Subject: Robot floor mop for our home range

Hello,

We sell cleaning appliances to households with hard floors, many of them with small children. These buyers want clean floors without detergent, and they don't want to push a mop. Please design a cordless robot wet mop with its own water tank, which treats plain tap water by electrolysis. We plan 20,000 a year.

It has to pass under furniture with 130 mm of clearance and fit a 350 mm square on the shelf, with any carrying handle folded. Empty, it may weigh 2.5 kg. People will carry it between rooms and snatch it up by the handle, so allow for a 65 N pull. It should hold 0.25 kg of water, filled at the kitchen tap, and mop for 1.8 hours on a charge. The rating label will say 20 W.

In one pass it should wipe a strip at least 250 mm wide with no dry stripes, at 0.15 m/s or faster. The cloths must come off by hand for washing. It must turn away from walls and furniture and must not fall down stairs. Water spilt on top or around the tank must not reach the electrics.

It charges from our existing 19 V adapter, which has a 5.5 x 2.1 mm barrel plug, and obeys our infrared hand remote.

Our plant moulds plastics and assembles small appliances by hand. We have no plating baths, so anything plated has to go outside.

Regards,
Product management, floor care

The designer's answer:

**What pushes a mop along a wet floor**

The robot has to scrub, carry itself and steer within a 350 mm square. Drive wheels with separate scrubbing pads would need motors for both, and the wheels would take weight off the cloths and run on wet floor. I let the pads do the driving. If a turning pad leans, one side bears harder and pushes like a slipping wheel.

Two pads of 170 mm would fill the width. Leaning outward, they leave more than 200 mm dry between their bearing edges; leaning inward, they leave the outsides dry. Three pads stand steadily and cover the middle, so the plan becomes a rounded triangle, 315 x 295 mm. The discs are 138 mm across, with centres 102 mm from the middle, and carry 133 mm pads.

Each shaft leans 3.5°, outer edge low. A 6 mm pile that sinks in by 2 mm then bears 2 / sin 3.5° = 33 mm in from its edge. If that strip is pressed evenly, its centre is about 47 mm from the shaft. Disc, mounts and play give under load, though, and the tracks of the three pads overlap only if the pads bear about 60 mm in. The strip's centre is then 32 mm from the shaft. At 135 rpm (14.1 rad/s) the cloth there moves at 452 mm/s. Two discs turning against each other drive straight, with a flank ahead, and drag the third. With equal friction on all three, the balance comes at 0.577 x 452 = 261 mm/s. Real contact is spread out, so I expect about 200 mm/s. Three discs turning alike spin the body on the spot.

**Torque through a flat gearbox**

Full, the robot weighs about 2.3 kg, or 7.5 N a disc. At a friction coefficient of 0.8 a disc needs 7.5 x 0.8 x 0.032 = 0.19 N m. A 385-size brushed motor gives 9 N mm at 5,400 rpm. At 60 to 1 it would have torque to spare, but the robot would do only about 136 mm/s, so I gear it at 40 to 1.

A single-start worm on a 40-tooth wheel would do that in one stage, but with half the lead angle it wastes nearly half the power. I use a two-start brass worm on a 40-tooth acetal wheel, then 24 teeth on 48. With 69% for the worm, 95% for the spur stage and 0.02 N m lost in the seal, 9 N mm becomes 0.22 N m. At the driver's current limit it is about 0.35 N m. If nothing gave and the pads kept their full 3.5°, a disc would need 7.5 x 0.8 x 0.047 = 0.28 N m, which is above the motor's rating but within that limit.

Worm thrust is 9 x 20 x 0.69 / 16.3 = 7.6 N, and about 12 N at the limit. A 4 x 9 x 4 ball bearing on the worm's tip takes it, so the motor's own bearings don't. The pad's off-centre load puts up to 0.35 N m on the output shaft. Over the 26 mm between the lower ball bearing and the bronze bush that is nearly 14 N at each; the floor's drag and the push of the gear teeth can bring the bush to about 33 N. The shaft is 8 mm stainless steel, with a lip seal below the bearing.

The gearbox halves are PA6-GF30. The lower half has level ears on a leaning body, so the moulding sets the lean and the chassis posts stay upright for their mould. Rubber grommets carry the ears. The disc's hub has only 0.02 mm of play a side, because over its 8 mm length even that allows 0.3° of tilt.

**Water from the tap to the cloth**

A fixed tank would mean holding the whole robot under the tap, so the tank lifts out. That costs a valve, two electrical contacts and a well that can get wet. A pin in the well lifts the valve as the tank seats, and a spring shuts it with 1.7 N when the tank leaves. Two titanium plates 1.5 mm apart make the cell. They are stamped, then platinised by an outside plater. Sprung pins feed them through silicone boots that stand 3.2 mm above the well's floor.

Spreading the 250 ml or so that can run out of the tank over 1.8 hours takes 2.3 ml a minute. A gravity drip would change with the water level, so a small diaphragm pump runs in short bursts. A splitter feeds three nozzles, and each drips into a ring trough on its disc, with six 3 mm holes down to the cloth. No rotary water joint is needed.

**Keeping that water off the electrics**

Foam under the deck's rim is squeezed from 2 to 1.4 mm. Each key has a silicone cup, and the main switch a splash cap. The well drains to the floor through a duct of its own. The battery lead leaves its bay through a chimney that ends at 55 mm, above the water lines at 51.5 mm.

**Seeing out**

Twelve separate windows would be twelve joints to seal. The whole side band is therefore dyed polycarbonate that passes infrared. Behind it, three sensors look out of each flank, and one in each corner looks down at 45°. The remote's receiver sits behind the acrylic panel lens, which passes infrared too.

**Power**

Two motors at 5.1 W of shaft power and an assumed 60% efficiency take 17 W. Electronics, pump and cell bring that to about 20 W. Four 18650 cells hold 14.8 V x 3.2 Ah = 47 Wh, or 2.4 hours. The charger is on the main board, behind a 5.5 x 2.1 mm socket. The leads plug into the main board, the battery's by way of a plug pair that is mated by hand, and forks on the chassis hold the long ones clear of the drives.

**Making and building it**

At 20,000 a year, moulds pay for the shells, tank, discs and gearboxes. The shells are ABS, about 2.3 mm thick and drafted, with screws driven from below so that none show from above. Worms and shafts are turned. The worm wheel is moulded with a plain rim and hobbed, because helical teeth don't leave a mould in a straight pull. Gaskets, hook tape and pads are die-cut.

The drives go on the chassis first, then sensors, water parts and main board. The top is built separately, plugged in while it is held above its seat, lowered and fixed with nine screws. Battery, discs and tank follow. Changing the battery means taking off the discs first, because they overlap its cover. I accept that for a part that is seldom changed.

**Check against the request**

Three changes called for below aren't in the model yet, and all of them hold up its release: the discs' lean, step sensors that look ahead of the pads, and easier detents for the tank.

- Size: met, 315 x 295 x 118 mm with the handle folded.
- Mass: met, 2.0 kg empty.
- Handle, 65 N: to be pull-tested. With the pull straight over the pivots each takes 32.5 N. Its lever doubles that at the outer web, where the pin presses on ABS at about 6 MPa, which is low. The nine shell screws take 7 N each on average. The weight hangs a little behind the pivots, though, so the raised handle also bears on its stop pins and loads them about as much.
- Water: met. The tank holds about 270 ml up to its vent, and nearly 20 ml of that stays below the strainer's openings. With its lid down on the deck, 4 mm lower, it would hold only 240 ml, at 7.5 ml a millimetre, so rim and lid stand above the deck.
- Running time: to be tested. At 20 W a new pack of 2.5 Ah cells would give only 3% more than is asked, and at 80% of its capacity 1.5 hours. The 3.2 Ah cells are of the same size and even then give 14.8 x 3.2 x 0.8 / 20 = 1.9 hours.
- 20 W: to be tested, since it rests on the assumed motor efficiency, and turning on the spot runs the third motor too. Three take 25.5 W, so the controller slows them there until they share 17 W.
- Strip width: met, about 310 mm between the outer edges of the pads.
- No dry stripes: missed for now, and the weakest point. At the full 3.5° the three tracks miss each other by about 31 mm. I count on disc, mounts and play giving about 1.5° under load; at 2° the pads bear 57 mm in and the tracks just meet, but only if the pile still sinks in by 2 mm, and a flatter pad sinks in less. The give has to be measured on loaded drives, the moulded lean cut until the tracks overlap by 5 mm under load, and the speed tested with it.
- Speed: to be tested, about 0.2 m/s expected with the tracks overlapping by 5 mm. The pads then bear 60 mm in, and the centre of an evenly pressed strip is only 32 mm from the shaft. At 60 to 1 that would leave about 136 mm/s, too slow, which is why the discs are geared at 40 to 1. Each still has 9 x 40 x 0.69 x 0.95 - 20 = 216 N mm for the 7.5 x 0.8 x 32 = 192 N mm it needs.
- Cloths: met. They peel off hook tape.
- Stairs: missed for now. With a flank ahead, the sensors' spots lie 108 mm in front of the middle and the pads reach 117 mm, so the pads pass the edge by about 10 mm before it is seen. From there to the disc centres is 57 mm, or 0.28 s at 0.2 m/s, and the robot must stop within that. Each flank needs a step sensor of its own that looks ahead of the pads, and room for it has to be found.
- Walls: to be tested. There is no bumper, and the sensors look out over low sills. If the robot pushes against those, it needs a bumper or lower sensors before release.
- Spills and electrolysis: to be tested, the latter on soft and hard tap water.
- Small children: to be tested with a child's finger probe. About 11 mm is open between a disc's outer rim and the chassis, narrowing inward, and the rim can pull with 0.35 / 0.069 = 5 N. If the probe is caught, the chassis needs a skirt there.
- Adapter: met for plug and voltage, with a 5.5 x 2.1 mm socket and a charger that makes 16.8 V from the 19 V. At 1 A that puts 16.8 W into the pack, so I still have to ask you for the adapter's rated current. Remote: reception through the lens is to be tested.
- Volume and plating: met. The cell's titanium plates and studs go out for platinum. Turning, stamping, hobbing and boring need outside shops too.

There is one more hazard. I estimate 22 to 39 N to pull the tank out, more than the rest of the robot weighs, so the other hand has to hold it down. Pulled one-handed, the robot comes up too and may drop on a foot, so the rubber detents that hold the tank must be eased until the whole pull, with a full tank and the outlet seal's grip, stays well below that weight. They must still hold an empty tank down against the valve spring and the contact pins.

design.py (build123d, millimetres) builds the pieces and their assembly, and ends with product, the parts list, where each made piece names the folder of its shop programs. Its other words: bodies: what moves as one, the first standing still; joins: how the copies of a body hold; joints: a tree, each at 0 in the pose drawn; stops: copies that meet at the end of a range; couples: gears, screws, belts and cables; followers: pushed along until they touch; springs: their two ends; cables: drawn only; order: each copy with the way it comes from, and how far; show: about six seconds of the product at work; bends: pressed aside as the other moves; limbs: a latch, tab or flap that bends as part of its piece; yearly: how many are made in a year; spec: the ratings, loads, sizes and flows of such a product; drives: what moves each axis; tools: tool points with their payload. Part 1 of 3:

FILE: design.py
"""Three-disc floor mop with an electrolysing water tank. The nose points to -y, the panel to +y."""

import functools
import math
from itertools import product as product_of
from math import cos, radians, sin, tan

from build123d import *


# Shell: three flanks and three corners, all alike, widest at the foot of the band
TIP, TIP_R, FLANK, FLANK_R, CREASE_R = 171, 72, 124, 750, 14
SEAM = (138, 58, 94.5, 780, 10)  # the deck's edge: tip, its radius, flank, its radius, crease radius
BASE_Z, BAND_Z, DIP_Z, SKIRT_Z, LEDGE_Z, SHOULDER_Z, SEAM_Z = 20, 35.4, 65.3, 76, 79.4, 88.5, 106.2
SIDE_LEAN, TUCK, BASE_R, SHOULDER_R, CROWN = 1.75, 3.6, 3.5, 4, 0.7
DIP_FROM, DIP_TO, DIP_BULGE = 92, 111, 2.6  # the skirt's drop at a corner, along the flank
NOTCH_Z, NOTCH_LIP_Z, NOTCH_W, NOTCH_LIP_W, NOTCH_Y = 60.5, 66, 95, 64, 111  # finger notch under the handle
WALL, BAND_WALL, THIN, RIB, DRAFT, GAP = 2.3, 2, 2, 1.4, 0.6, 0.3  # walls
FLOOR_Z = BASE_Z + WALL
THIRDS = (0, 120, 240)

# Deck, its raised field and the panel
FIELD_FOOT, FIELD_TOP, FIELD_Y = (121, 45, 73.5, 1500, 8), (109, 38, 65.5, 1500, 6), 6.5
FIELD_FOOT_Z, DECK_Z = 108.9, 110.4
FLANGE_Z, FLANGE_W = 100, 12  # the top shell's flange that carries the deck
GASKET_T, GASKET_SQUEEZED, GASKET_W = 2, 1.4, 3.1  # the foam gaskets of deck and lid
DECK_RIM_Z = FLANGE_Z + GASKET_SQUEEZED
PANEL, PANEL_R, LENS_T = [(33.5, 38.5), (47, 66.5)], 3, 1.5
BUTTON_X, BUTTON_Y, BUTTON_D, LAMP_Y, CHARGE_LAMP_Y = 21.7, 53, 16.4, 55.5, 48.5
KEY_SEAL_D, KEY_SEAL_SQUEEZE, KEY_SEAL_FLOOR = 22.6, 0.6, (4.7, 5.3)

# Handle
PIVOT_Y, PIVOT_Z, CHEEK_X, ARM_END, HEEL_R, RIM_W, HANDLE_UP = -19.5, 94, 107, 7.5, 8, 2.2, 90
HANDLE_GAP, HANDLE_LEAN, HANDLE_Z = 0.5, 4.5, 79.7
HANDLE_WALL = 3
LINER_Y, LINER_INSET, LINER_ALONG, LINER_CORNER = -6.5, 10.5, (40, 78), 159  # the liner's start and its screws
PIN_D, PIN_X, PIN_L, KNUCKLE_R, KNUCKLE_L, FRICTION_D, FRICTION_L = 3.95, 96.5, 14.7, 4.8, 4.1, 6.4, 1.6  # pivot
STOP_R, STOP_D, STOP_L, STOP_BORE, SPINE_Y = 10.5, 4, 16, 3.95, -12  # the pin that stops the raised handle, and the start of the handle's rib
PIN_DRILL, PIN_BORE, SPINE = 3.9, 4.2, 11  # the pin's holes in handle and shell; the rib in the handle
SWITCH_AT, SWITCH_POCKET, SWITCH_HOLE, SWITCH_Z = (-141.5, 53), (13, 18.5), (8.6, 13.6), 72.9  # main switch, under the handle
BEZEL, BOOT_T, BOOT_H = (10.5, 15), 0.5, 6  # its bezel and splash cap

# Tank, lid and well
LID, TANK, TANK_R = [(24.5, -83), (61, -25), (41, 11.2)], [(24.5, -83), (61, -25), (42.9, 7.8)], 8
WELL, WELL_R = [(12.3, -104.7), (62.5, -25), (36.5, 28)], 8
WELL_Z, TANK_Z, TANK_RIM_Z, LID_Z, LID_TOP, LID_DOME_R = 65, 72.5, 112.4, 113.8, 117.6, 1400
WELL_SIDE = [(-108, 107), (-97, 94), (-84.2, 92), (-83.6, WELL_Z), (8.4, WELL_Z), (9, 95), (20, 97), (31, 110), (31, 123), (-108, 123)]  # y, z through the two finger pockets
TANK_LEAN, TANK_FLOOR, FEET = 0.7, TANK_Z + THIN, [(18, -73), (34, -2)]  # the four feet reach past the spout
DETENT_X, DETENT_Y, DETENT_Z, DETENT_HOLE, DETENT_NOSE, DETENT_TIP, DETENT_PULL = 60.2, -24.6, 80, 4.2, 1.75, 2.4, 0.3  # a rubber detent at each side of the well
HINGE_Y, HINGE_Z, HINGE_R, HINGE_PIN, HINGE_FROM, HINGE_TO, HINGE_EAR, LID_OPEN = 10.2, TANK_RIM_Z, 2.2, 2, 6, 21, 4, 153  # open, the lid leans back on the deck
CATCH_Y, CATCH_Z, CATCH_W, CATCH_R, CATCH_BARREL, CATCH_LIP_Y, CATCH_TOP, CATCH_OPEN = -85.6, 102, 19.6, 13.8, 2.5, -81.3, 118, 30
CATCH_BARB, CATCH_EYE, LID_SINK = 0.3, 1.96, 0.2  # the hook clicks over a ridge of the lid, which sinks so many degrees on its gasket, and the eye is tight on its pin
RIDGE_TURN, RIDGE_SLOPE = 10.5, 28  # the ridge stands so many degrees behind the catch's pin, and its back falls so steeply
RIDGE_FOOT = RIDGE_TURN + math.degrees(CATCH_BARB / tan(radians(RIDGE_SLOPE)) / CATCH_R)
TONGUE, TONGUE_TIP, TONGUE_BEVEL = 1.1, 1.3, 1  # the lid's ramp up to the ridge: its length, its height at the tip, and the bevel under it that pushes the hook aside
CELL_Y, STUD_X, STUD_HEAD, STUD_FLATS, PLATE_Z, PLATE_GAP = -10, 22, 1.2, 8, TANK_FLOOR + 1.5, 1.5  # electrolysis cell
BOOT_HOLE, BOOT_TOP = 5, WELL_Z + 3.2  # the boots that lift the contact pins out of the well's drips
ELECTRODE, ELECTRODE_HOLES = (42, 20, 0.5), [(x, y) for x in (9, 15, 21, 27, 33) for y in (-5.5, 0, 5.5)]  # from the stud
OUTLET, SPOUT_D, SPOUT_BORE, SPOUT_Z, CUP_D, CUP_Z, CUP_H = (-7, -56), 9, 6, WELL_Z + 0.5, 12.6, WELL_Z - 1, 7  # tank outlet, and the cup that stands round it
BEAD_Z, BEAD_LAND, BEAD_H = 4.8, 0.4, 0.6
INLET, SPIGOT_Z, STEM_L = (-10, -56), 57.8, 3  # the way down from the cup to the pump
POPPET_Z, POPPET_HEAD, POPPET_LIFT, CAGE_D, CAGE_Z, VENT_DEPTH = TANK_FLOOR + 3, 1.2, 1.7, 17, TANK_FLOOR + 12, 1.8
LIFTER_D, LIFTER_Z = 2.4, SPOUT_Z + 1.5 + POPPET_LIFT  # the cup's pin; the shut poppet ends 1.5 inside the spout
SPRING_D, SPRING_WIRE, SPRING_COILS, SPRING_FREE = 6.5, 0.5, 7, 14.3  # 1.7 N on the shut valve
SPRING_L = CAGE_Z - POPPET_Z - POPPET_HEAD

# Discs
DISC_CIRCLE, DISC_D = 102, 138
DISC_TILT = 3.5  # each pad bears on its outer half, also when disc and mounts give, and so drives
DISC_Z, DISC_RIM_Z, DISC_RIM_TOP = 5, 2.5, 7.5
PAD_D, PAD_T, HOOK_T = 133, 6, 1  # deep pile: sunk in by 2, it bears 33 in from its edge, and the rim stays 2.3 off the floor
PAD_Z = DISC_Z - HOOK_T - PAD_T

# Charging flap, on the left flank
FLAP_ALONG, JACK_Z, FLAP_D, FLAP_STEM_W, TETHER_Z, FLAP_TAB_Z, FLAP_BEND = 65, 43.4, 13.6, 9, 60, 38.4, 12

# Screws for plastics: pilot, boss and clearance, for 2.9 and for 2.2 mm
PILOT, BOSS, CLEAR = 2.3, 6.4, 3.2
SMALL_PILOT, SMALL_BOSS, SMALL_CLEAR = 1.8, 4.8, 2.5
TOWER_CORNER, TOWER_FLANK, TOWER_ALONG, TOWER_LOW, TOWER_HIGH, TOWER_BORE = 147, 103, 20, 68, 85, 7  # the nine screw wells
DECK_SCREW = (60, 86)
LIP_INSET, LIP_H = 2.15, 3  # the chassis' lip behind the band
GUIDE_L, GUIDE_LEAD = 16, 5  # the top shell's ribs find the band before the deck's barb meets its elbow

# Disc drive, in its own frame: z up the output shaft, +y toward the robot's middle
MODULE, PRESSURE, BACKLASH, WORM_STARTS, WORM_D, WHEEL_TEETH, PINION_TEETH, GEAR_TEETH = 0.8, 20, 0.12, 2, 8, 40, 24, 48  # 40 to 1
LEAD_ANGLE = math.degrees(math.asin(WORM_STARTS * MODULE / WORM_D))
WORM_LEAD, WHEEL_D = math.pi * WORM_D * tan(radians(LEAD_ANGLE)), WHEEL_TEETH * MODULE / cos(radians(LEAD_ANGLE))
WHEEL_LEAD = math.pi * WHEEL_D / tan(radians(LEAD_ANGLE))
IDLER_X = MODULE * (PINION_TEETH + GEAR_TEETH) / 2
WORM_X, WORM_Z, WORM_L, WORM_HUB_D, WORM_END, WORM_BORE, WORM_BORE_L = IDLER_X + (WHEEL_D + WORM_D) / 2, 32, 14, 5.6, 17, 2.3, 12
TIP_BEARING, TIP_Y, TIP_SEAT_D, TIP_L, NECK_D, SADDLE = (4, 9, 4), -12, 4.005, 4.3, 5.4, (13, 7)  # a 684 on the worm's tip takes its thrust both ways
GREASE = "PAO grease with PTFE, NLGI 2, safe for plastics: 1.5 g a gearbox, on worm, teeth and gear pin"
WHEEL_W, PINION_TOP, GEAR_Z, GEAR_W, GEAR_HUB_Z, GEAR_PIN_D, GEAR_PIN_L = 6, 43, 36, 7, 28, 3, 24
SHAFT_Z, COLLAR_Z, BEARING_Z, JOURNAL_Z, GROOVE_Z, SHAFT_TOP, CENTRE_D = 6.5, 14.5, 19.5, 43.6, 51.65, 54.2, 2.4
SHAFT_D, SEAT_D, COLLAR_D, JOURNAL_D, FLAT, GROOVE_D, GROOVE_W, TAP_L = 7.9, 8.008, 10, 5.94, 3, 5, 0.75, 8  # groove for a DIN 6799 clip
BEARING, SEAL, BUSH = (8, 16, 5), (10, 18, 4), (6, 9, 7.5)  # bore, outside, length; the bearing is a 688
BEARING_SEAT, BUSH_SEAT, BUSH_Z, BUSH_FLANGE, BUSH_FLAT = 15.97, 8.94, 50, (12, 1.5), 5.3
CASE, CASE_R = [(-25.5, -25.5), (14, -25.5), (60, -22), (69.6, 8), (69.6, 25.5), (-25.5, 25.5)], [24.5, 30, 8, 8, 3, 24.5]
CASE_Z, SPLIT_Z, CASE_TOP, CASE_LUGS, LUG_D = 22.5, 38.5, 47.5, [(-19.3, -19.3), (65.8, -8.4), (26, 26.9), (-19.3, 19.3)], 7.4
EARS, EAR_Z, EAR_D, GROMMET = [(-34, 0, 90), (13, 34, 0), (44, -29.5, 190)], 36.5, 13, (5.2, 7, 10, 6)  # x, y, way; bore, groove, outside, height
MOTOR_D, MOTOR_L, MOTOR_Y, MOTOR_BOSS, MOTOR_HOLES, MOTOR_SCREW, MOTOR_SHAFT, MOTOR_TAGS = 27.7, 38, 23.2, 10, 16, 2.5, 2.3, 21  # a 385 motor
PLATE_W, PLATE_T, PLATE_HOLE, ENCODER_GAP = 36, 1.5, 2.7, 3
TROUGH_R, TROUGH_W, TROUGH_Z, GUARD_R, GUARD_Z, HUB_D, PEG_D = 34, 10, 10.5, 17, 12, 12.4, 12  # on the disc
DISC_CORE, DISC_FLAT, DISC_RIBS = 3.5, 2.5, 12  # the disc is thickest at the hub, where the pad's edge bends it
HUB_PLAY = 0.02  # the hub is a push fit on its shaft, so that the disc keeps the shaft's lean
HOOK_R, HOOK_W, HOOK_ARC = 56, 21, 117  # the hook tape backs the pad out to its edge
COLLAR_BORE, COLLAR_LOW = 25, 16.3  # the chassis' collar inside the disc's guard ring

# Battery, pump and water lines
BAY, BAY_Y, BAY_Z, COVER, COVER_SCREW_Y = (76, 70), 5, 44.4, (82, 94), 41.5
HATCH, HATCH_AT, KERB_Z = (20, 12), (0, 27), 55  # the pack's lead leaves the bay through a chimney, whose rim lies above the water lines
PACK_PLUG, PACK_PLUG_Z = (10, 7, 22), 53
PACK, PACK_Z, FOAM = (75.5, 69.5, 19.3), 23.7, (60, 50, 2)  # four 18650 cells side by side
PUMP_X, PUMP_Y, PUMP_Z, PUMP_D, PUMP_L, PORT = -32, -52.5, 48, 21, 44, 3.5
SADDLES, STRAP_X, STRAP_Z, STRAP_W, STRAP_SPAN = (-70, -38), -50, 45, 10, 32
TUBE_D, TUBE_BORE, BARB_L, WATERWAY, LINE_Z, SPLITTER_R, NOZZLE_Z, NOZZLE_TIP = 4, 2, 6, 1.2, PUMP_Z + PORT, 7.5, 26, 17.5
ELBOW, ELBOW_D, ELBOW_BORE, ELBOW_FOOT = (*INLET, PUMP_Z - PORT), 8, 2.5, 3.2
ELBOW_TOP = SPIGOT_Z - 0.8
DUCT_BORE, DRAIN, SOUNDER = 7, (20, -48, 60.5), (-14, 77, 59)  # open ducts to the floor, for spilt water and for sound
FORKS, FORK_Z, FORK_SLOT = [(-67, -80), (-67, 8), (67, -12)], 76, (2.4, 12)  # they hold the long leads off the drives
SPLITTER_TURN, SPLITTER_WAYS, SPLITTER_REACH = -45, (0, 90, 180, 270), 20  # three outlets and the inlet
FEED_MORE, FEED_PAST = 0.5, 1  # the feed tube and the splitter's inlet are so much wider than the outlets, and the inlet's bore ends so far past the middle

# Boards
PCB = 1.6
MAIN_BOARD, MAIN_Z, MAIN_SCREWS = (-76, 58, 32, 93), 63, [(-32, 37), (32, 37), (-54, 86), (10, 86)]  # x0, x1, y0, y1
PANEL_BOARD, PANEL_Z, PANEL_SCREWS, RECEIVER_Y = (-40, 40, 39, 65), 97, [(-35.5, 57.5), (35.5, 57.5)], 42.8
LIGHT_BOARD, LIGHT_Z, LIGHT_SCREWS, LIGHT_Y = (-36, 36, -17, 22), 57, [(-31, CELL_Y), (31, CELL_Y)], 1.5
SENSOR_BOARD, SENSOR_Z, SENSOR_PEG = (-9, 9, -13, 11), 43, (0, -9)
SENSORS = [(-111, 95), (0, 106), (111, 95)]  # three eyes look square out of each flank; at 25 degrees to each side their fields meet 110 ahead of it
DROP_OUT, DROP_Z, DROP_TILT = 159, 57, 45  # a step sensor in each corner looks down through the band, at the floor 45 beyond the disc
DROP_BOARD, DROP_SCREW, DROP_HOOD = (-21.5, 8, -5.5, 5.5), (-10.2, 0), (16.4, 7.8, 7)
WING_AT, WING, WING_SCREW, WING_PEG = (3.5, -2), (21.5, 4, 5.5), 13, 19  # the hood's level foot: y, z of its middle; its end, and its reach in and out
ENCODER_BOARD, EYE_X, HOOD_H = (-13, 13, -11, 15), 4.2, 5.8
SENSOR_SOCKET, DROP_SOCKET, ENCODER_SOCKET, PANEL_SOCKET, LIGHT_SOCKET = (0, 7), (-17.5, 0), (0, 10.5), (0, 61), (0, 17)
SOCKETS = {"battery": (10, 37.5), "charger": (-71, 49), "switch": (-70, 60), "pump": (-71, 39), "panel": (-18, 88), "light": (-6, 37), "nose motor": (43.5, 37), "right motor": (-19.5, 37), "left motor": (-46, 37),
           "eye 1": (-45, 88), "eye 2": (0, 84), "eye 3": (20, 88), "eye 4": (-63, 72), "eye 5": (-71, 72), "eye 6": (-71, 82), "eye 7": (53, 72), "eye 8": (53, 62), "eye 9": (53, 52),
           "drop 1": (-63, 82), "drop 2": (30, 88), "drop 3": (-35, 88)}  # on the main board
BUTTON_TRAVEL, BUTTON_PLAY, JACK_INSET, PLUG_HOLE = 0.3, 0.5, 5.8, 11


# ---------------------------------------------------------------- outlines and bodies that several pieces are cut from


def plan(tip, tip_r, flank, flank_r, crease_r, z, y=0):
    """The rounded triangle: three corner arcs, three flank arcs and six soft creases."""
    out = Vector(cos(radians(30)), -sin(radians(30)))
    a, b, ra, rb = Vector(0, tip_r - tip), out * (flank - flank_r), tip_r - crease_r, flank_r - crease_r
    way, span = (a - b).normalized(), (a - b).length
    along = (rb * rb - ra * ra + span * span) / (2 * span)
    c = b + way * along + Vector(way.Y, -way.X) * math.sqrt(rb * rb - along * along)
    u, v = (c - a).normalized(), (c - b).normalized()
    right = [c + w * crease_r for w in (u, (u + v).normalized(), v)]
    left = [Vector(-p.X, p.Y) for p in right]
    arcs = [(left[0], Vector(0, -tip), right[0]), right, (right[2], out * flank, left[2].rotate(Axis.Z, 120)), [p.rotate(Axis.Z, 120) for p in left[::-1]]]
    return Wire([Edge.make_three_point_arc(*[p.rotate(Axis.Z, turn) + Vector(0, y, z) for p in arc]) for turn in THIRDS for arc in arcs])


def within(ring, inset):
    return [size - inset for size in ring]


def lean(z):
    """How far the side wall lies inside the widest line at this height."""
    return (z - BAND_Z) * tan(radians(SIDE_LEAN))


def side(inset, z):
    return plan(*within((TIP, TIP_R, FLANK, FLANK_R, CREASE_R), inset), z)


def side_body(*rows):
    """A body through rows (z, inset) of the side outline."""
    return Solid.make_loft([side(inset, z) for z, inset in rows], ruled=True)


def seam_body(*rows):
    """A body through rows (z, inset) of the deck's outline."""
    return Solid.make_loft([plan(*within(SEAM[:4], inset), SEAM[4], z) for z, inset in rows], ruled=True)


@functools.cache
def skin(depth=0):
    """Skirt and crowned shoulder as one body; with a depth, the body that lies so far under its faces."""
    foot, edge_z = NOTCH_Z - 5 - depth, SHOULDER_Z - 0.55 * depth
    edge = within((TIP, TIP_R, FLANK, FLANK_R, CREASE_R), lean(edge_z) + depth)
    top_z = SEAM_Z - 1.19 * depth
    middle = plan(*[(a + b) / 2 for a, b in zip(edge, SEAM)], (edge_z + top_z) / 2 + CROWN)
    skirt = side_body((foot, lean(foot) + depth), (edge_z, lean(edge_z) + depth))
    shoulder = Solid.make_loft([plan(*edge, edge_z), middle, plan(*SEAM, top_z)])
    faces = skirt.faces().sort_by(Axis.Z)[:-1] + shoulder.faces().sort_by(Axis.Z)[1:]
    body = Solid(Shell(faces))
    return body.fillet(SHOULDER_R - depth, [e for e in body.edges() if abs(e.center().Z - edge_z) < 0.01])


def both(half):
    """A symmetric polygon from its right half."""
    return [*half, *[(-x, y) for x, y in half[::-1]]]


def rounded(points, radius, inset=0, z=0):
    """A counter-clockwise polygon, set in by inset, with round corners."""
    corners, count = [], len(points)
    for i in range(count):
        before, at, after = (Vector(*points[k % count], z) for k in (i - 1, i, i + 1))
        u, v = (at - before).normalized(), (after - at).normalized()
        turn = math.atan2(u.cross(v).Z, u.dot(v))
        inward = Vector(-(u + v).Y, (u + v).X).normalized()
        at, r = at + inward * (inset / cos(turn / 2)), (radius[i] if isinstance(radius, list) else radius) - math.copysign(1, turn) * inset
        leg = r * tan(abs(turn) / 2)
        corners.append((at - u * leg, at + inward * math.copysign(r / cos(turn / 2) - r, turn), at + v * leg))
    return Wire([e for i, c in enumerate(corners) for e in (Edge.make_three_point_arc(*c), Edge.make_line(c[2], corners[(i + 1) % count][0]))])


def tapered(points, radius, *rows):
    """A drafted body through rows (z, inset) of a rounded polygon."""
    return Solid.make_loft([rounded(points, radius, inset, z) for z, inset in rows], ruled=True)


def oblong(w, h, x=0, y=0):
    return [(x + w / 2, y - h / 2), (x + w / 2, y + h / 2), (x - w / 2, y + h / 2), (x - w / 2, y - h / 2)]


def across(wire, half):
    """An outline drawn in (y, z), run along x to both sides."""
    return Solid.extrude(Plane.YZ.offset(-half) * Face(wire), (2 * half, 0, 0))


def slab(x0, x1, y0, y1, z0, z1):
    return Solid.make_box(x1 - x0, y1 - y0, z1 - z0, Plane((x0, y0, z0)))


def post(d, root, end, at=(0, 0), draft=DRAFT):
    """A round post or core pin, d across at its free end and drafted toward its root."""
    base, radius = Plane((*at, root), z_dir=(0, 0, end - root)), d / 2 + abs(end - root) * tan(radians(draft))
    return Solid.make_cone(radius, d / 2, abs(end - root), base) if draft else Solid.make_cylinder(radius, abs(end - root), base)


def bore(d, z0, z1, at=(0, 0)):
    return post(d, z0, z1, at, 0)


def pilot(d, mouth, floor, at=(0, 0)):
    """A cored hole for a tapping screw: d across 4 under its mouth, and drafted."""
    way = math.copysign(1, mouth - floor)
    return post(d - 2 * (abs(mouth - floor) - 4) * tan(radians(DRAFT)), mouth + way, floor, at)


def drill_hole(d, mouth, floor):
    """Along +z, with the point of a 118 degree drill."""
    return bore(d, mouth, floor).fuse(Solid.make_cone(d / 2, 0, d / 2 / tan(radians(59)), Plane((0, 0, floor))))


def cross_bore(d, x0, x1, y, z):
    return Solid.make_cylinder(d / 2, abs(x1 - x0), Plane((x0, y, z), z_dir=(x1 - x0, 0, 0)))


def web(w, h, root, end, at=(0, 0), turn=0):
    """A drafted rib, w by h at its free end."""
    grow = 2 * abs(end - root) * tan(radians(DRAFT))
    wires = [Wire.make_polygon([(x, y, z) for x, y in oblong(w + g, h + g)]) for z, g in sorted([(root, grow), (end, 0)])]
    return Pos(*at) * Rot(0, 0, turn) * Solid.make_loft(wires, ruled=True)


def spun(point, angle):
    x, y = point[:2]
    return (x * cos(radians(angle)) - y * sin(radians(angle)), x * sin(radians(angle)) + y * cos(radians(angle)), *point[2:])


def thrice(points):
    return [spun(p, turn) for turn in THIRDS for p in points]


def under_skirt(rise=0, reach=200):
    """All that lies under the skirt's edge along each flank: the band's share of the side."""
    bodies, low, top = [], BAND_Z - 20, SKIRT_Z + rise
    for turn in THIRDS:
        with BuildPart(mode=Mode.PRIVATE) as share:
            with BuildSketch(Plane.XZ.offset(-reach)):
                with BuildLine():
                    SagittaArc((DIP_FROM, top), (DIP_TO, DIP_Z + rise), DIP_BULGE)
                    Polyline((DIP_TO, DIP_Z + rise), (DIP_TO, low), (0, low))
                    if turn:
                        Line((0, top), (DIP_FROM, top))
                    else:
                        FilletPolyline((0, NOTCH_Z + rise), (NOTCH_LIP_W / 2 + 3, NOTCH_Z + rise), (NOTCH_W / 2, top), (DIP_FROM, top), radius=5)
                    mirror(about=Plane.YZ)
                make_face()
            extrude(amount=reach - 80)
        bodies.append(Rot(0, 0, turn) * share.solid())
    corners = slab(-reach, reach, -reach, reach, low - 1, DIP_Z + rise) - slab(-NOTCH_W, NOTCH_W, 90, reach + 1, low - 2, top)
    return corners.fuse(*bodies).clean()


def bow(inset, floor, lean_out):
    """The room of the handle: outside the deck's rim, above the ledge, and behind the two cheeks. inset makes it smaller."""
    high, end = SEAM_Z + 4, ARM_END + HANDLE_GAP - inset
    with BuildPart(mode=Mode.PRIVATE) as room:
        with BuildSketch(Plane.YZ) as arm:
            with BuildLine():
                FilletPolyline((PIVOT_Y - end - 0.3, high), (PIVOT_Y - end, floor), (TIP, floor), radius=HEEL_R - inset + HANDLE_GAP)
                Polyline((TIP, floor), (TIP, high), (PIVOT_Y - end - 0.3, high))
            make_face()
        extrude(amount=TIP, both=True)
        add(seam_body((floor - 1, -RIM_W - inset - lean_out), (high + 1, -RIM_W - inset)), mode=Mode.SUBTRACT)
        add(web(2 * (CHEEK_X + inset - HANDLE_GAP), 80, floor - 1, high + 1), mode=Mode.SUBTRACT)
    return room.solid()


def notch(grow=0):
    """The finger notch under the middle of the handle."""
    rows = [(NOTCH_LIP_Z, NOTCH_LIP_W - 4, FLANK - 4), (LEDGE_Z + 2, NOTCH_W - 8, NOTCH_Y)]
    return Solid.make_loft([rounded(oblong(w, 40, 0, y + 20), 4, -grow, z - grow) for z, w, y in rows], ruled=True)


def deck_body(depth=0):
    """The deck's low dome with its raised field; with a depth, the body under its faces."""
    rim = [plan(*within(SEAM[:4], GAP + depth + draft), SEAM[4], z) for z, draft in ((DECK_RIM_Z - depth, 0), (SEAM_Z - depth, 0.06))]
    return Solid.make_loft([*rim, plan(*FIELD_FOOT, FIELD_FOOT_Z - depth, FIELD_Y), plan(*FIELD_TOP, DECK_Z - depth, FIELD_Y)], ruled=True)


def well(grow=0, top=DECK_Z + 2):
    """The tank's well with its two finger pockets."""
    low = WELL_Z - 4
    return (tapered(both(WELL), WELL_R, (low, TANK_LEAN - grow), (top, -grow)) & across(rounded(WELL_SIDE, 3, -grow), 80)).solid()


def lid_dome(depth=0):
    centre = Plane((0, -33, LID_TOP - LID_DOME_R), z_dir=(1, 0, 0), x_dir=(0, 0, -1))
    return Solid.make_sphere(LID_DOME_R - depth, centre)


def top_room(depth):
    """The top shell's inside, so far under its outer faces."""
    socket = seam_body((FLANGE_Z - depth * THIN / WALL, -depth - 0.1), (DECK_Z, -depth - 0.3))
    return skin(depth).cut(bow(-depth, LEDGE_Z - depth, 0.4)).cut(notch(depth), switch_pocket(depth)).cut(socket)


def switch_pocket(grow=0):
    return tapered(oblong(*SWITCH_POCKET, *SWITCH_AT), 2, (SWITCH_Z - grow * 0.87, -grow * 0.75), (LEDGE_Z + 1, -grow * 0.75 - 0.15))


def deck_room(depth):
    """The deck's underside, so far under its upper faces."""
    return deck_body(depth).cut(well(depth)).cut(lens_seat(depth))


def lens_seat(grow=0):
    return tapered(both(PANEL), PANEL_R, (DECK_Z - LENS_T - grow, -grow), (DECK_Z + 1, -grow - 0.05))


def hollows(grow=0):
    """What the chassis' underside rises into: screw wells, the tall posts of boards, the battery bay and its cover's rebate."""
    wells = [post(TOWER_BORE + 1.7 * grow, BASE_Z - 1 + grow * 1.1, z - THIN + grow, (x, y)) for x, y, z in TOWERS]
    wells += [post(BOSS - 1.5 + 1.7 * grow, BASE_Z - 1 + grow * 1.1, MAIN_Z - 13 + grow, at) for at in MAIN_SCREWS[2:]]
    wells += [post(BOSS - 1.5 + 1.7 * grow, BASE_Z - 1 + grow * 1.1, WING_Z - 11 + grow, spot(wing, WING_SCREW, 0)[:2]) for wing in WINGS]
    bay = tapered(oblong(*BAY, 0, BAY_Y), 3, (BASE_Z + 1, -grow - 0.3), (BAY_Z + grow, -grow))
    rebate = tapered(oblong(*COVER, 0, BAY_Y), 5, (BASE_Z - 1 + grow * 1.1, -grow - 0.25), (FLOOR_Z + grow * 1.1, -grow - 0.2))
    return [*wells, bay, rebate]


def pivot_bores(d, x0, x1, behind=0):
    return [cross_bore(d, way * x0, way * x1, PIVOT_Y + behind, PIVOT_Z) for way in (1, -1)]


def barb(at, way, more=0):
    """A hose barb for the 2 x 4 tube, or for one that is `more` wider, from its root along way."""
    flank = [(r + more / 2, 0, z) for r, z in [(1.48, -0.5), (1.42, 3.5), (1.55, 3.8), (1.4, BARB_L)]]
    face = Face(Wire.make_polygon([(0, 0, -0.5), *flank, (0, 0, BARB_L)]))
    return Plane(at, z_dir=way) * Solid.revolve(face, 360, Axis.Z)


def teeth(count, helix=0):
    """The outline of an involute gear, one tooth on +x."""
    module = MODULE / cos(radians(helix))
    pitch, angle = count * module / 2, math.atan(tan(radians(PRESSURE)) / cos(radians(helix)))
    base, tip, root = pitch * cos(angle), pitch + MODULE, pitch - 1.25 * MODULE
    involute = lambda a: tan(a) - a
    half = lambda r: math.degrees((math.pi * module / 2 - BACKLASH) / (2 * pitch) + involute(angle) - involute(math.acos(min(base / r, 1))))
    low, edges = max(base, root), []
    for k in range(count):
        at = lambda r, turn: spun((r, 0), 360 * k / count + turn)
        up, down = ([at(r, way * half(r)) for r in (low, pitch, tip)] for way in (-1, 1))
        edges += [Edge.make_three_point_arc(*up), Edge.make_line(up[2], down[2]), Edge.make_three_point_arc(*down[::-1])]
        edges.append(Edge.make_three_point_arc(down[0], at(root, 180 / count), at(low, 360 / count - half(low))) if low > root else Edge.make_line(down[0], at(low, 360 / count - half(low))))
    return Face(Wire(edges))


def on_flank(along, turn=0):
    """A frame on the widest line of a flank, +y outward."""
    return Rot(0, 0, turn) * Pos(0, FLANK - FLANK_R) * Rot(0, 0, math.degrees(math.asin(along / FLANK_R))) * Pos(0, FLANK_R)


def spot(place, *point):
    return tuple((place * Pos(*point)).position)


# ---------------------------------------------------------------- places

DRIVES = [Rot(0, 0, turn) * Pos(0, -DISC_CIRCLE, PAD_D / 2 * sin(radians(DISC_TILT)) - PAD_Z * cos(radians(DISC_TILT))) * Rot(DISC_TILT, 0, 0) for turn in THIRDS]
MOTOR = Pos(WORM_X, MOTOR_Y, WORM_Z) * Rot(90, 0, 0)
ENCODER = MOTOR * Pos(0, 0, -MOTOR_L - ENCODER_GAP) * Rot(0, 180, 0)
MOUNTS = [spot(drive, x, y, EAR_Z) for drive in DRIVES for x, y, _ in EARS]
AXLES = [spot(drive, 0, 0, COLLAR_Z)[:2] for drive in DRIVES]
NOZZLES = [spot(drive, 0, TROUGH_R, TROUGH_Z)[:2] for drive in DRIVES]
TOWERS = [(x, y, TOWER_LOW if y > 0 else TOWER_HIGH) for x, y in thrice([(0, -TOWER_CORNER), (TOWER_ALONG, TOWER_FLANK), (-TOWER_ALONG, TOWER_FLANK)])]
DECK_SCREWS = thrice(both([DECK_SCREW]))
COVER_SCREWS = [(0, BAY_Y + way * COVER_SCREW_Y) for way in (1, -1)]
STRAP_SCREWS = [(STRAP_X, PUMP_Y + way * STRAP_SPAN / 2) for way in (1, -1)]
LINER_SCREWS = both([spot(on_flank(LINER_ALONG[1], 240), 0, -LINER_INSET)[:2], spun((0, -LINER_CORNER), 120), spot(on_flank(-LINER_ALONG[0]), 0, -LINER_INSET)[:2]])
EYES = [Rot(0, 0, turn) * Pos(*at, SENSOR_Z) * Rot(0, 0, 180) for turn in THIRDS for at in SENSORS]
DROPS = [Rot(0, 0, turn) * Pos(0, -DROP_OUT, DROP_Z) * Rot(-DROP_TILT, 0, 0) for turn in THIRDS]  # they look along -z
WING_FRAME = Pos(0, *WING_AT) * Rot(DROP_TILT, 0, 0)
WINGS = [drop * WING_FRAME for drop in DROPS]
WING_Z = spot(WINGS[0])[2] - THIN / 2
DETENTS = [Pos(way * DETENT_X, DETENT_Y, DETENT_Z) * Rot(0, -way * 90, 0) for way in (1, -1)]  # z toward the tank
FLAP_FLANK = on_flank(FLAP_ALONG, 120)
FLAP = FLAP_FLANK * Pos(0, -lean(JACK_Z), JACK_Z) * Rot(90 + SIDE_LEAN, 0, 0) * Rot(0, 180, 0)  # z out of the band, y up
JACK = FLAP_FLANK * Pos(0, -JACK_INSET, JACK_Z) * Rot(-90, 0, 0)
HANDLE = Pos(0, PIVOT_Y, PIVOT_Z) * Rot(HANDLE_UP, 0, 0) * Pos(0, -PIVOT_Y, -PIVOT_Z)
PIVOTS = [Pos(0, PIVOT_Y, PIVOT_Z) * Rot(0, way * 90, 0) for way in (1, -1)]  # z outward along the handle's axis
STUDS = [(-STUD_X, CELL_Y, PLATE_Z), (STUD_X, CELL_Y, PLATE_Z + ELECTRODE[2] + PLATE_GAP)]
CELL_RESTS = [(STUD_X - 7.5, STUDS[0][2]), (ELECTRODE_HOLES[0][0] - STUD_X, STUDS[1][2])]  # x, z: they carry the free ends of the electrodes
PORTS = [(PUMP_X, PUMP_Y + way * PORT, PUMP_Z + way * PORT) for way in (-1, 1)]  # inlet, outlet
FLIP = Rot(180, 0, 0)


# ---------------------------------------------------------------- shell


def make_chassis():
    ground = BASE_Z + 1
    with BuildPart() as chassis:
        # tray, with the lip that locates the band
        add(side_body((BASE_Z, TUCK), (BAND_Z, 0)))
        fillet(chassis.faces().sort_by(Axis.Z)[0].edges(), BASE_R)
        add(side_body((BAND_Z - 1, LIP_INSET), (BAND_Z + LIP_H, LIP_INSET + 0.2)))
        add(side_body((FLOOR_Z, TUCK + WALL - 0.4), (BAND_Z - 6.4, LIP_INSET + RIB + 0.15), (BAND_Z + LIP_H + 1, LIP_INSET + RIB)), mode=Mode.SUBTRACT)
        # screw wells, battery bay and the collars round the shafts
        add(hollows(THIN))
        add([post(TOWER_BORE + 2.6, z - 1, z + 1.5, (x, y)) for x, y, z in TOWERS])
        add([post(COLLAR_BORE + 3.6, ground, z, at) for at in AXLES for z in (COLLAR_LOW, FLOOR_Z + 1.2)])
        # drive seats: a gusseted post and a spigot for each grommet
        add([post(BOSS + 0.6, ground, z - GROMMET[3] / 2, (x, y)) for x, y, z in MOUNTS])
        add([post(GROMMET[0], z - GROMMET[3] / 2 - 1, z + GROMMET[3] / 2 - 0.3, (x, y)) for x, y, z in MOUNTS])
        add([web(11, RIB - 0.3, ground, z - 9, (x, y), turn + ear[2]) for (x, y, z), (turn, ear) in zip(MOUNTS, product_of(THIRDS, EARS))])
        # posts for boards, sensors, cover, pump and water lines
        add([post(BOSS, z, MAIN_Z, at) for at, z in zip(MAIN_SCREWS, (BAY_Z + 1, BAY_Z + 1, MAIN_Z - 12, MAIN_Z - 12))])
        add([post(BOSS, FLOOR_Z + 1, FLOOR_Z + 10.5, at) for at in COVER_SCREWS] + [post(BOSS, ground, STRAP_Z, at) for at in STRAP_SCREWS])
        add([post(SMALL_BOSS, ground, SENSOR_Z, spot(eye)[:2]) for eye in EYES])
        for turn, wing in zip(THIRDS, WINGS):
            boss, peg = (spot(wing, x, 0)[:2] for x in (WING_SCREW, WING_PEG))
            add([post(SMALL_BOSS, WING_Z - 10, WING_Z, boss), web(WING_PEG - WING_SCREW, THIN, ground, WING_Z, spot(wing, (WING_SCREW + WING_PEG) / 2 + 1.5, 0)[:2], turn), post(SMALL_PILOT, WING_Z - 1, WING_Z + THIN, peg)])
        add([post(d, z0, z1, spot(eye, *SENSOR_PEG)[:2]) for eye in EYES for d, z0, z1 in ((3.2, ground, SENSOR_Z), (1.8, SENSOR_Z - 1, SENSOR_Z + PCB - 0.2))])
        add([post(8, ground, NOZZLE_Z, at) for at in NOZZLES] + [post(BOSS, BAY_Z + 1, LINE_Z - 2.2)])
        add([web(RIB, PUMP_D - 2, ground, PUMP_Z - 6, (x, PUMP_Y)) - cross_bore(PUMP_D, x - 2, x + 2, PUMP_Y, PUMP_Z) for x in SADDLES])
        add(FLAP_FLANK * web(21, THIN - 0.1, ground, JACK_Z + 6, (0, -JACK_INSET - THIN / 2)))
        add([FLAP_FLANK * web(RIB, 8, ground, JACK_Z + 5, (way * 9.6, -JACK_INSET - 5)) for way in (1, -1)])
        # ducts, the elbow's cradle, the chimney on the bay and the forks for the leads
        add([post(DUCT_BORE + 3.4, ground, z, (x, y)) for x, y, z in (DRAIN, SOUNDER)] + [post(ELBOW_D + 3.2, ground, ELBOW_TOP, INLET)])
        add(tapered(oblong(*HATCH, *HATCH_AT), 2, (BAY_Z + 1, -RIB - 0.3), (KERB_Z, -RIB - 0.15)))
        add([web(8, 2.1, ground, FORK_Z, at) - web(FORK_SLOT[0], 5, FORK_Z + 1, FORK_Z - FORK_SLOT[1], at) for at in FORKS])
        # hollows, holes and windows
        add(hollows(), mode=Mode.SUBTRACT)
        add([post(COLLAR_BORE, z, ground, at) for at in AXLES for z in (COLLAR_LOW - 1, FLOOR_Z + 2)], mode=Mode.SUBTRACT)
        add([bore(d, z0, z + 2, (x, y)) for x, y, z in TOWERS for d, z0 in ((CLEAR, z - 3), (BOSS + 0.4, z))], mode=Mode.SUBTRACT)
        pilots = [pilot(PILOT, z + GROMMET[3] / 2, FLOOR_Z, (x, y)) for x, y, z in MOUNTS] + [pilot(PILOT, STRAP_Z, FLOOR_Z, at) for at in STRAP_SCREWS]
        pilots += [pilot(PILOT, MAIN_Z, z, at) for at, z in zip(MAIN_SCREWS, (BAY_Z + THIN, BAY_Z + THIN, MAIN_Z - 11, MAIN_Z - 11))]
        pilots += [pilot(PILOT, FLOOR_Z, FLOOR_Z + 8.7, at) for at in COVER_SCREWS] + [bore(3, BAY_Z + 1.2, LINE_Z)]
        pilots += [pilot(SMALL_PILOT, SENSOR_Z, FLOOR_Z + 4, spot(eye)[:2]) for eye in EYES] + [pilot(SMALL_PILOT, WING_Z, WING_Z - 9, spot(wing, WING_SCREW, 0)[:2]) for wing in WINGS]
        add(pilots, mode=Mode.SUBTRACT)
        add([post(DUCT_BORE, BASE_Z - 1, z + 1, (x, y)) for x, y, z in (DRAIN, SOUNDER)] + [post(5.4, ELBOW[2], FLOOR_Z, INLET)], mode=Mode.SUBTRACT)
        add([post(ELBOW_D + 0.1, ELBOW_TOP + 1, ELBOW[2] - ELBOW_FOOT, INLET), web(8, 5.8, ELBOW_TOP + 1, ELBOW[2] - ELBOW_FOOT, (INLET[0] - 4, INLET[1]))], mode=Mode.SUBTRACT)
        drains = [(INLET[0] - 12, PUMP_Y), *thrice([(-45, -85)])]
        add([bore(4, BASE_Z - 1, NOZZLE_Z + 1, at) for at in NOZZLES] + [bore(3, BASE_Z - 1, FLOOR_Z + 1, at) for at in drains], mode=Mode.SUBTRACT)
        add(tapered(oblong(*HATCH, *HATCH_AT), 2, (BAY_Z - 1, 0), (KERB_Z + 1, -0.14)), mode=Mode.SUBTRACT)
        with BuildSketch(Plane(JACK).offset(0.6)):  # the charging socket drops into this slot
            Circle(4.1)
            Polygon((-4.1, 0), (-4.3, -8), (4.3, -8), (4.1, 0), align=None)
        extrude(amount=-THIN - 1.2, mode=Mode.SUBTRACT)
    return chassis.part


def flap_outline(grow=0):
    """The keyhole: a round lid and its stem."""
    with BuildSketch(mode=Mode.PRIVATE) as keyhole:
        Circle(FLAP_D / 2 + grow)
        with Locations((0, (TETHER_Z - JACK_Z) / 2)):
            SlotCenterToCenter(TETHER_Z - JACK_Z, FLAP_STEM_W + 2 * grow, rotation=90)
    return keyhole.face()


def make_band():
    top = SKIRT_Z + 2
    with BuildPart() as band:
        add(side_body((BAND_Z, 0), (top, lean(top))))
        add(side_body((BAND_Z - 1, lean(BAND_Z - 1) + BAND_WALL), (top + 1, lean(top + 1) + BAND_WALL)), mode=Mode.SUBTRACT)
        add(under_skirt(), mode=Mode.INTERSECT)
        add(flap_seat(), mode=Mode.SUBTRACT)
    return band.part


def flap_seat(out=2, depth=3):
    """The flap's recess in the band, with the holes for the charging plug and the tether."""
    level = Vector(0, -tan(radians(SIDE_LEAN)), 1)  # the way of the mould's slide
    holes = [Face(Wire.make_circle(d / 2, Plane((0, y, -0.6)))) for d, y in ((PLUG_HOLE, 0), (3, TETHER_Z - JACK_Z))]
    return FLAP * Solid.extrude(Pos(0, 0, -0.8) * flap_outline(0.15), level * (out + 0.8)).fuse(*[Solid.extrude(hole, level * (0.6 - depth)) for hole in holes])


def make_flap():
    with BuildPart() as flap:
        extrude(Pos(0, 0, -0.8) * flap_outline(), amount=1.6, dir=(0, 0, 1))
        with BuildSketch(Plane.XY.offset(0.05)):
            with Locations((0, FLAP_TAB_Z - JACK_Z)):
                Circle(3.2)
        extrude(amount=1.3)
        with BuildSketch(Plane.XZ):  # hollow plug, and the ring on its face
            Polygon(*[(PLUG_HOLE / 2 + r, z) for r, z in ((-1.1, -0.5), (-1.1, -3), (-0.15, -3), (0.2, -2.4), (0.2, -0.5))], align=None)
            Polygon((2.9, 0.5), (3.9, 0.5), (3.8, 1.1), (3, 1.1), align=None)
        revolve(axis=Axis.Z)
        with BuildSketch(Plane.XZ.offset(JACK_Z - TETHER_Z)):  # barbed tether
            Polygon((0, 0), (0, -5), (1, -5), (2, -2.6), (2, -2.1), (1.45, -2.1), (1.45, 0), align=None)
        revolve(axis=Axis((0, TETHER_Z - JACK_Z, 0), (0, 0, 1)))
    return flap.part


def make_top_shell():
    with BuildPart() as shell:
        add(skin())
        add(under_skirt(), mode=Mode.SUBTRACT)
        add(bow(0, LEDGE_Z, 0.4), mode=Mode.SUBTRACT)
        add([notch(), switch_pocket()], mode=Mode.SUBTRACT)
        add(seam_body((FLANGE_Z, -0.05), (DECK_Z, -0.25)), mode=Mode.SUBTRACT)
        add(top_room(WALL), mode=Mode.SUBTRACT)
        add(seam_body((FLANGE_Z - 3, FLANGE_W), (FLANGE_Z + 1, FLANGE_W - 0.1)), mode=Mode.SUBTRACT)
        # screw posts, ribs that back the band, and two webs for the handle's pins on each side
        roofs = [LEDGE_Z - 1 if z == TOWER_LOW else FLANGE_Z for _, _, z in TOWERS]
        posts = [post(BOSS, roof + 3 * (z == TOWER_HIGH), z, (x, y)) for (x, y, z), roof in zip(TOWERS, roofs)]
        ribs = [(on_flank(along, turn), SHOULDER_Z + 4 if front else LEDGE_Z - 1) for along, turn, front in ((70, 0, 0), (-70, 0, 0), (-70, 120, 0), (70, 240, 0), (80, 120, 1), (-80, 240, 1), (0, 120, 1), (0, 240, 1))]
        face, foot = -lean(SKIRT_Z) - BAND_WALL - 0.2, SKIRT_Z - GUIDE_L
        lead_in = across(Wire.make_polygon([(face - 2.5, foot - 0.5), (face + 1, foot - 0.5), (face + 1, foot + GUIDE_LEAD + 1.5)]), 2)
        posts += [place * (web(RIB - 0.2, 4, roof, foot, (0, face - 2)) - lead_in) for place, roof in ribs]
        posts += [web(2.4, 9 + STOP_R, SEAM_Z, PIVOT_Z - 4.5, (way * (CHEEK_X - HANDLE_GAP - WALL - 0.7), PIVOT_Y + STOP_R / 2)) - seam_body((FLANGE_Z - 1, -1), (DECK_Z, -1)) for way in (1, -1)]
        add(skin(WALL / 2) & Compound(posts))
        add([web(3, 9 + STOP_R, FLANGE_Z - 1, PIVOT_Z - 4.5, (way * (PIN_X + 1.55), PIVOT_Y + STOP_R / 2)) for way in (1, -1)])
        add([pilot(PILOT, z, roof - (1.3 if z == TOWER_LOW else 2.3), (x, y)) for (x, y, z), roof in zip(TOWERS, roofs)], mode=Mode.SUBTRACT)
        add([bore(SMALL_CLEAR, FLANGE_Z - 3, FLANGE_Z + 1, at) for at in DECK_SCREWS], mode=Mode.SUBTRACT)
        add(pivot_bores(PIN_BORE, PIN_X - 1, CHEEK_X + 1) + pivot_bores(FRICTION_D, CHEEK_X - HANDLE_GAP - FRICTION_L, CHEEK_X + 1), mode=Mode.SUBTRACT)
        add(pivot_bores(STOP_BORE, PIN_X - 1, CHEEK_X + 1, STOP_R), mode=Mode.SUBTRACT)
        add(web(*SWITCH_HOLE, SWITCH_Z + 1, SWITCH_Z - 3, SWITCH_AT), mode=Mode.SUBTRACT)
    return shell.part


def make_deck():
    with BuildPart() as deck:
        add(deck_body())
        add(well(THIN, DECK_Z + 2) & slab(-80, 80, -120, 40, 0, SEAM_Z - 1))
        add(deck_room(THIN), mode=Mode.SUBTRACT)
        # bosses for the top shell and two boards; the spigot under the cup, and the well's drain
        add([post(SMALL_BOSS, SEAM_Z - 0.2, FLANGE_Z, at) for at in DECK_SCREWS])
        add([post(SMALL_BOSS, DECK_Z - LENS_T - 1, PANEL_Z + PCB, at) for at in PANEL_SCREWS] + [post(SMALL_BOSS, WELL_Z - 1, LIGHT_Z + PCB, at) for at in LIGHT_SCREWS])
        add([post(CUP_D + 3.8, WELL_Z - 1, CUP_Z - THIN, OUTLET), post(5.6, CUP_Z - 1, SPIGOT_Z, INLET), post(2.96, SPIGOT_Z + 1, SPIGOT_Z - STEM_L + 0.2, INLET), barb((*INLET, SPIGOT_Z - STEM_L), (0, 0, -1))])
        add(post(5.6, WELL_Z - 1, DRAIN[2] - 3, DRAIN[:2]))
        add([well(), lens_seat()], mode=Mode.SUBTRACT)
        # in the well: the cup with the pin that lifts the valve, and a flat seat for each detent
        add(post(CUP_D + 3.8, WELL_Z - 0.5, CUP_Z + CUP_H, OUTLET))
        add([web(1.6, 8, WELL_Z - 0.5, DETENT_Z + 5, (way * (DETENT_X + 0.85), DETENT_Y)) for way in (1, -1)])
        add(post(CUP_D, CUP_Z + CUP_H + 1, CUP_Z, OUTLET), mode=Mode.SUBTRACT)
        add(post(LIFTER_D, CUP_Z - 1, LIFTER_Z, OUTLET))
        add([post(THIN, CUP_Z + 1, SPIGOT_Z + 1, INLET), bore(WATERWAY, SPIGOT_Z - STEM_L - BARB_L - 1, CUP_Z, INLET), post(3, DRAIN[2] - 4, WELL_Z + 1, DRAIN[:2]), *detent_holes()], mode=Mode.SUBTRACT)
        add([pilot(SMALL_PILOT, FLANGE_Z, SEAM_Z - 0.7, at) for at in DECK_SCREWS], mode=Mode.SUBTRACT)
        add([pilot(SMALL_PILOT, PANEL_Z + PCB, DECK_Z - LENS_T - THIN, at) for at in PANEL_SCREWS] + [pilot(SMALL_PILOT, LIGHT_Z + PCB, WELL_Z - 0.8, at) for at in LIGHT_SCREWS], mode=Mode.SUBTRACT)
        with BuildSketch(Plane.XY.offset(DECK_Z)):  # buttons, the lamps for power and charge, and the remote's receiver
            with Locations((BUTTON_X, BUTTON_Y), (-BUTTON_X, BUTTON_Y)):
                Circle(BUTTON_D / 2 + 0.25)
            with Locations((0, LAMP_Y), (0, CHARGE_LAMP_Y)):
                SlotOverall(8, 3)
            with Locations((0, RECEIVER_Y)):
                Circle(2.5)
        extrude(amount=-LENS_T - THIN - 0.5, mode=Mode.SUBTRACT)
        add([bore(BOOT_HOLE, WELL_Z - 3, WELL_Z + 1, (x, y)) for x, y, _ in STUDS] + [bore(6, WELL_Z - 3, WELL_Z + 1, (0, LIGHT_Y))], mode=Mode.SUBTRACT)
    return deck.part


def detent_holes(reach=5):
    return [place * bore(DETENT_HOLE, 0.3, -reach) for place in DETENTS]


def deck_gasket_edges():
    return [plan(*within(SEAM[:4], inset), SEAM[4], 0) for inset in (0.1, GASKET_W + 0.3)]


def make_deck_gasket():
    """Closed-cell foam on the flange, under the deck's rim: it shuts the foot of the seam."""
    outer, inner = deck_gasket_edges()
    with BuildPart() as gasket:
        extrude(Face(outer, [inner]), amount=GASKET_T, dir=(0, 0, 1))
    return gasket.part

def make_key_seal():
    """A silicone cup under a key, squeezed between panel board and deck; its thin floor grips the key's stem and moves with it."""
    r, top = KEY_SEAL_D / 2, DECK_Z - LENS_T - THIN - PANEL_Z - PCB + KEY_SEAL_SQUEEZE
    low, high = KEY_SEAL_FLOOR
    with BuildPart() as seal:
        with BuildSketch(Plane.XZ):
            Polygon((2.7, low), (r - RIB, low), (r - RIB + 0.1, 0), (r - 0.1, 0), (r, low), (r, top - 1.5), (r - 0.4, top), (r - 1, top), (r - RIB, top - 1.5), (r - RIB, high), (4, high), (3.9, high + 0.9), (3, high + 0.9), (2.7, high + 0.5), align=None)
        revolve(axis=Axis.Z)
    return seal.part


def make_lens():
    with BuildPart() as lens:
        add(tapered(both(PANEL), PANEL_R, (DECK_Z - LENS_T, 0.15), (DECK_Z, 0.18)))
        with Locations((BUTTON_X, BUTTON_Y, DECK_Z), (-BUTTON_X, BUTTON_Y, DECK_Z)):
            Hole(BUTTON_D / 2 + 0.25)
    return lens.part


def make_button():
    """z = 0 is the panel board's upper face; the socket is pressed on the switch's plunger, and the flange keeps it under the deck."""
    top, flange, r = DECK_Z + 0.4 - PANEL_Z - PCB, DECK_Z - LENS_T - THIN - BUTTON_PLAY - PANEL_Z - PCB, BUTTON_D / 2
    with BuildPart() as button:
        with BuildSketch(Plane.XZ):
            with BuildLine():
                Polyline((r - 0.05, top - 0.5), (r, flange), (r + 1.3, flange), (r + 1.3, flange - 1.2), (r - 1.4, flange - 1.2), (r - 1.5, top - 2), (2.95, top - 1.7), (2.85, 4.4), (1.95, 4.4), (1.7, 4.8), (1.7, 6.5), (1.1, 6.5), (1.1, top - 1.6), (0, top - 1.6), (0, top))
                TangentArc((0, top), (r - 0.05, top - 0.5), tangent=(1, 0))
            make_face()
        revolve(axis=Axis.Z)
    return button.part


# ---------------------------------------------------------------- handle, drawn folded


def make_handle(drilled=True):
    end = PIVOT_Y - ARM_END
    with BuildPart() as handle:
        add(skin())
        add(bow(HANDLE_GAP, HANDLE_Z, HANDLE_LEAN), mode=Mode.INTERSECT)
        add(skin(HANDLE_WALL) & web(2 * TIP, 2 * TIP, HANDLE_Z - 1, DECK_Z, (0, end + WALL + TIP + 0.2)), mode=Mode.SUBTRACT)
        # at the end of each arm a knuckle and the ribbed heel that meets the stop pin; the liner's bosses, and a rib along the bow
        with BuildPart(mode=Mode.PRIVATE) as inside:
            with BuildSketch(Plane.YZ.offset(CHEEK_X + 0.15)):
                with Locations((PIVOT_Y, PIVOT_Z)):
                    Circle(KNUCKLE_R)
                Polygon((end + 1.2, PIVOT_Z - 2), (PIVOT_Y + KNUCKLE_R, PIVOT_Z - 0.2), (PIVOT_Y + KNUCKLE_R + 0.15, SEAM_Z), (end + 1.2, SEAM_Z), align=None)
            extrude(amount=KNUCKLE_L)
            heel, rib = PIVOT_Z - STOP_R - 2, PIN_X + STOP_L + 0.7
            add(web(KNUCKLE_L - 0.5, 10, SEAM_Z, heel, (CHEEK_X + 0.15 + KNUCKLE_L / 2, PIVOT_Y - STOP_D / 2 - 5.04)))
            add(web(5, 8, SEAM_Z, heel, (rib - 1.5, PIVOT_Y - STOP_D / 2 - 4.8)))
            add(web(THIN, SPINE_Y + 2 - end, SEAM_Z, heel, (rib + THIN / 2, (SPINE_Y + 2 + end) / 2)))
            mirror(about=Plane.YZ)
            add([post(BOSS - 0.6, SEAM_Z, HANDLE_Z + THIN, at) for at in LINER_SCREWS])
            low = HANDLE_Z + THIN + GAP
            spine = seam_body((low, -SPINE - 1.5), (SEAM_Z, -SPINE - 1.75)) - seam_body((low - 1, -SPINE), (SEAM_Z + 1, 0.25 - SPINE))
            add(spine & web(2 * TIP, TIP, SEAM_Z + 1, HANDLE_Z, (0, SPINE_Y + TIP / 2)))
            add(skin(WALL / 2) & bow(HANDLE_GAP + 0.1, HANDLE_Z + 0.1, HANDLE_LEAN), mode=Mode.INTERSECT)
        add(inside.part)
        add([pilot(PILOT, HANDLE_Z + THIN, HANDLE_Z + 12.4, at) for at in LINER_SCREWS], mode=Mode.SUBTRACT)
        if drilled:
            add([pivot * drill_hole(PIN_DRILL, CHEEK_X - 1, PIN_X + PIN_L + GAP) for pivot in PIVOTS], mode=Mode.SUBTRACT)
        # the ends are round about the pivot
        add(slab(-TIP, TIP, end - 2, PIVOT_Y, PIVOT_Z + 1, DECK_Z) - cross_bore(2 * ARM_END, -TIP - 1, TIP + 1, PIVOT_Y, PIVOT_Z), mode=Mode.SUBTRACT)
    return handle.part


def make_liner():
    with BuildPart() as liner:
        add(skin(HANDLE_WALL + 0.1))
        add(bow(HANDLE_GAP, HANDLE_Z, HANDLE_LEAN), mode=Mode.INTERSECT)
        add(bow(HANDLE_GAP + THIN + 0.5, HANDLE_Z + THIN, HANDLE_LEAN - 0.5), mode=Mode.SUBTRACT)
        split(bisect_by=Plane((0, LINER_Y, HANDLE_Z), z_dir=(0, 1, -0.015)))
        with Locations(*[Pos(*at, HANDLE_Z) * FLIP for at in LINER_SCREWS]):
            CounterSinkHole(CLEAR / 2, 2.9, THIN + 0.5, 90)
    return liner.part


def make_handle_pin():
    """z = 0 is under the head; it turns in the shell, and its knurled end is pressed into the handle."""
    with BuildPart() as pin:
        with BuildSketch(Plane.XZ):
            Polygon(*HANDLE_PIN, align=None)
        revolve(axis=Axis.Z)
    return pin.part


HANDLE_PIN = [(0, -1.3), (3.2, -1.3), (3.5, -1), (3.5, 0), (PIN_D / 2, 0), (PIN_D / 2, PIN_L - 0.7), (PIN_D / 2 - 0.35, PIN_L), (0, PIN_L)]


# ---------------------------------------------------------------- tank and water lines


def tank_body(inset, floor, top=TANK_RIM_Z):
    rate = TANK_LEAN / (TANK_RIM_Z - TANK_Z)
    return tapered(both(TANK), TANK_R, *[(z, inset + rate * (TANK_RIM_Z - z)) for z in (floor, top)])


def make_tank():
    back, front = TANK[2][1], TANK[0][1]
    with BuildPart() as tank:
        add(tank_body(0, TANK_Z))
        fillet(tank.faces().sort_by(Axis.Z)[0].edges(), 3)
        # hinge knuckles on their ribs, and the cheeks of the catch
        for way in (1, -1):
            add(cross_bore(2 * HINGE_R, way * HINGE_FROM, way * HINGE_TO, HINGE_Y, HINGE_Z))
            add(web(HINGE_TO - HINGE_FROM - 0.2, 3.2, HINGE_Z - 0.4, HINGE_Z - 2.6, (way * (HINGE_FROM + HINGE_TO) / 2, back + 0.6)))
            add([web(RIB, 2.6, HINGE_Z - 2, HINGE_Z - 9, (way * x, back + 0.3)) for x in (HINGE_FROM + 1, HINGE_TO - 1)])
            add(web(THIN, 6.6, TANK_RIM_Z - 0.4, CATCH_Z - 2.7, (way * (CATCH_W + THIN + 0.8) / 2, front - 2.3)))
        room = tank_body(THIN, TANK_FLOOR, TANK_RIM_Z + 1)
        add(room.fillet(1, room.faces().sort_by(Axis.Z)[0].edges()), mode=Mode.SUBTRACT)
        # feet, spout, the strainer's collar, and the seats and guides of the electrodes
        add([web(9, RIB, TANK_Z + 1, WELL_Z, at) for at in both(FEET)])
        add([post(SPOUT_D, TANK_Z + 1, SPOUT_Z, OUTLET), post(CAGE_D + 3, TANK_Z + 1, TANK_FLOOR + 2.4, OUTLET)])
        chamfer([e for e in tank.edges().filter_by(GeomType.CIRCLE) if abs(e.arc_center.Z - SPOUT_Z) < 0.01], 0.5)
        add([web(5, RIB, TANK_Z + 1, TANK_Z - 1, (x, y + way * (STUD_FLATS + RIB + 0.2) / 2)) for x, y, _ in STUDS for way in (1, -1)])  # they keep the studs from turning
        add([post(9, TANK_Z + 1, z, (x, y)) for x, y, z in STUDS])
        add([web(14, RIB, TANK_Z + 1, PLATE_Z + 3.5, (0, CELL_Y + way * (ELECTRODE[1] + RIB + 0.4) / 2)) for way in (1, -1)])
        add([post(2.2, TANK_Z + 1, z, (x, CELL_Y)) for x, z in CELL_RESTS])
        add([bore(CAGE_D + 0.1, TANK_FLOOR, TANK_FLOOR + 3, OUTLET), web(CAGE_D + 5, 4, TANK_FLOOR + 3, TANK_FLOOR, OUTLET), post(SPOUT_BORE, SPOUT_Z - 1, TANK_FLOOR + 1, OUTLET)], mode=Mode.SUBTRACT)
        add([bore(d, TANK_Z - 1, top, (x, y)) for x, y, z in STUDS for d, top in ((3.2, z + 1), (6.8, TANK_Z + 1.15))], mode=Mode.SUBTRACT)
        add(tank_pins() + dimples(), mode=Mode.SUBTRACT)
        add(web(1.2, 5, TANK_RIM_Z + 1, TANK_RIM_Z - VENT_DEPTH, (0, back - 1)), mode=Mode.SUBTRACT)  # vent for air and the cell's gas
    return tank.part


def tank_pins(reach=HINGE_TO + 1):
    """The holes for the hinge pins and the catch pin, right then left."""
    return [cross_bore(HINGE_PIN - 0.05, way * x, way * reach, y, z) for way in (1, -1) for x, y, z in ((HINGE_TO - 8.5, HINGE_Y, HINGE_Z), (CATCH_W / 2 - 1, CATCH_Y, CATCH_Z))]


def dimples(reach=3):
    """The seats of the detents' noses. They lie a little high, so that the noses pull the tank down."""
    floor, r = DETENT_NOSE + 0.05, DETENT_TIP / 2
    return [Pos(0, 0, DETENT_PULL) * place * turned((0, floor), (0, floor - reach), (r + 1.1, floor - reach), (r + 1.1, floor - 1.1), (r, floor)) for place in DETENTS]
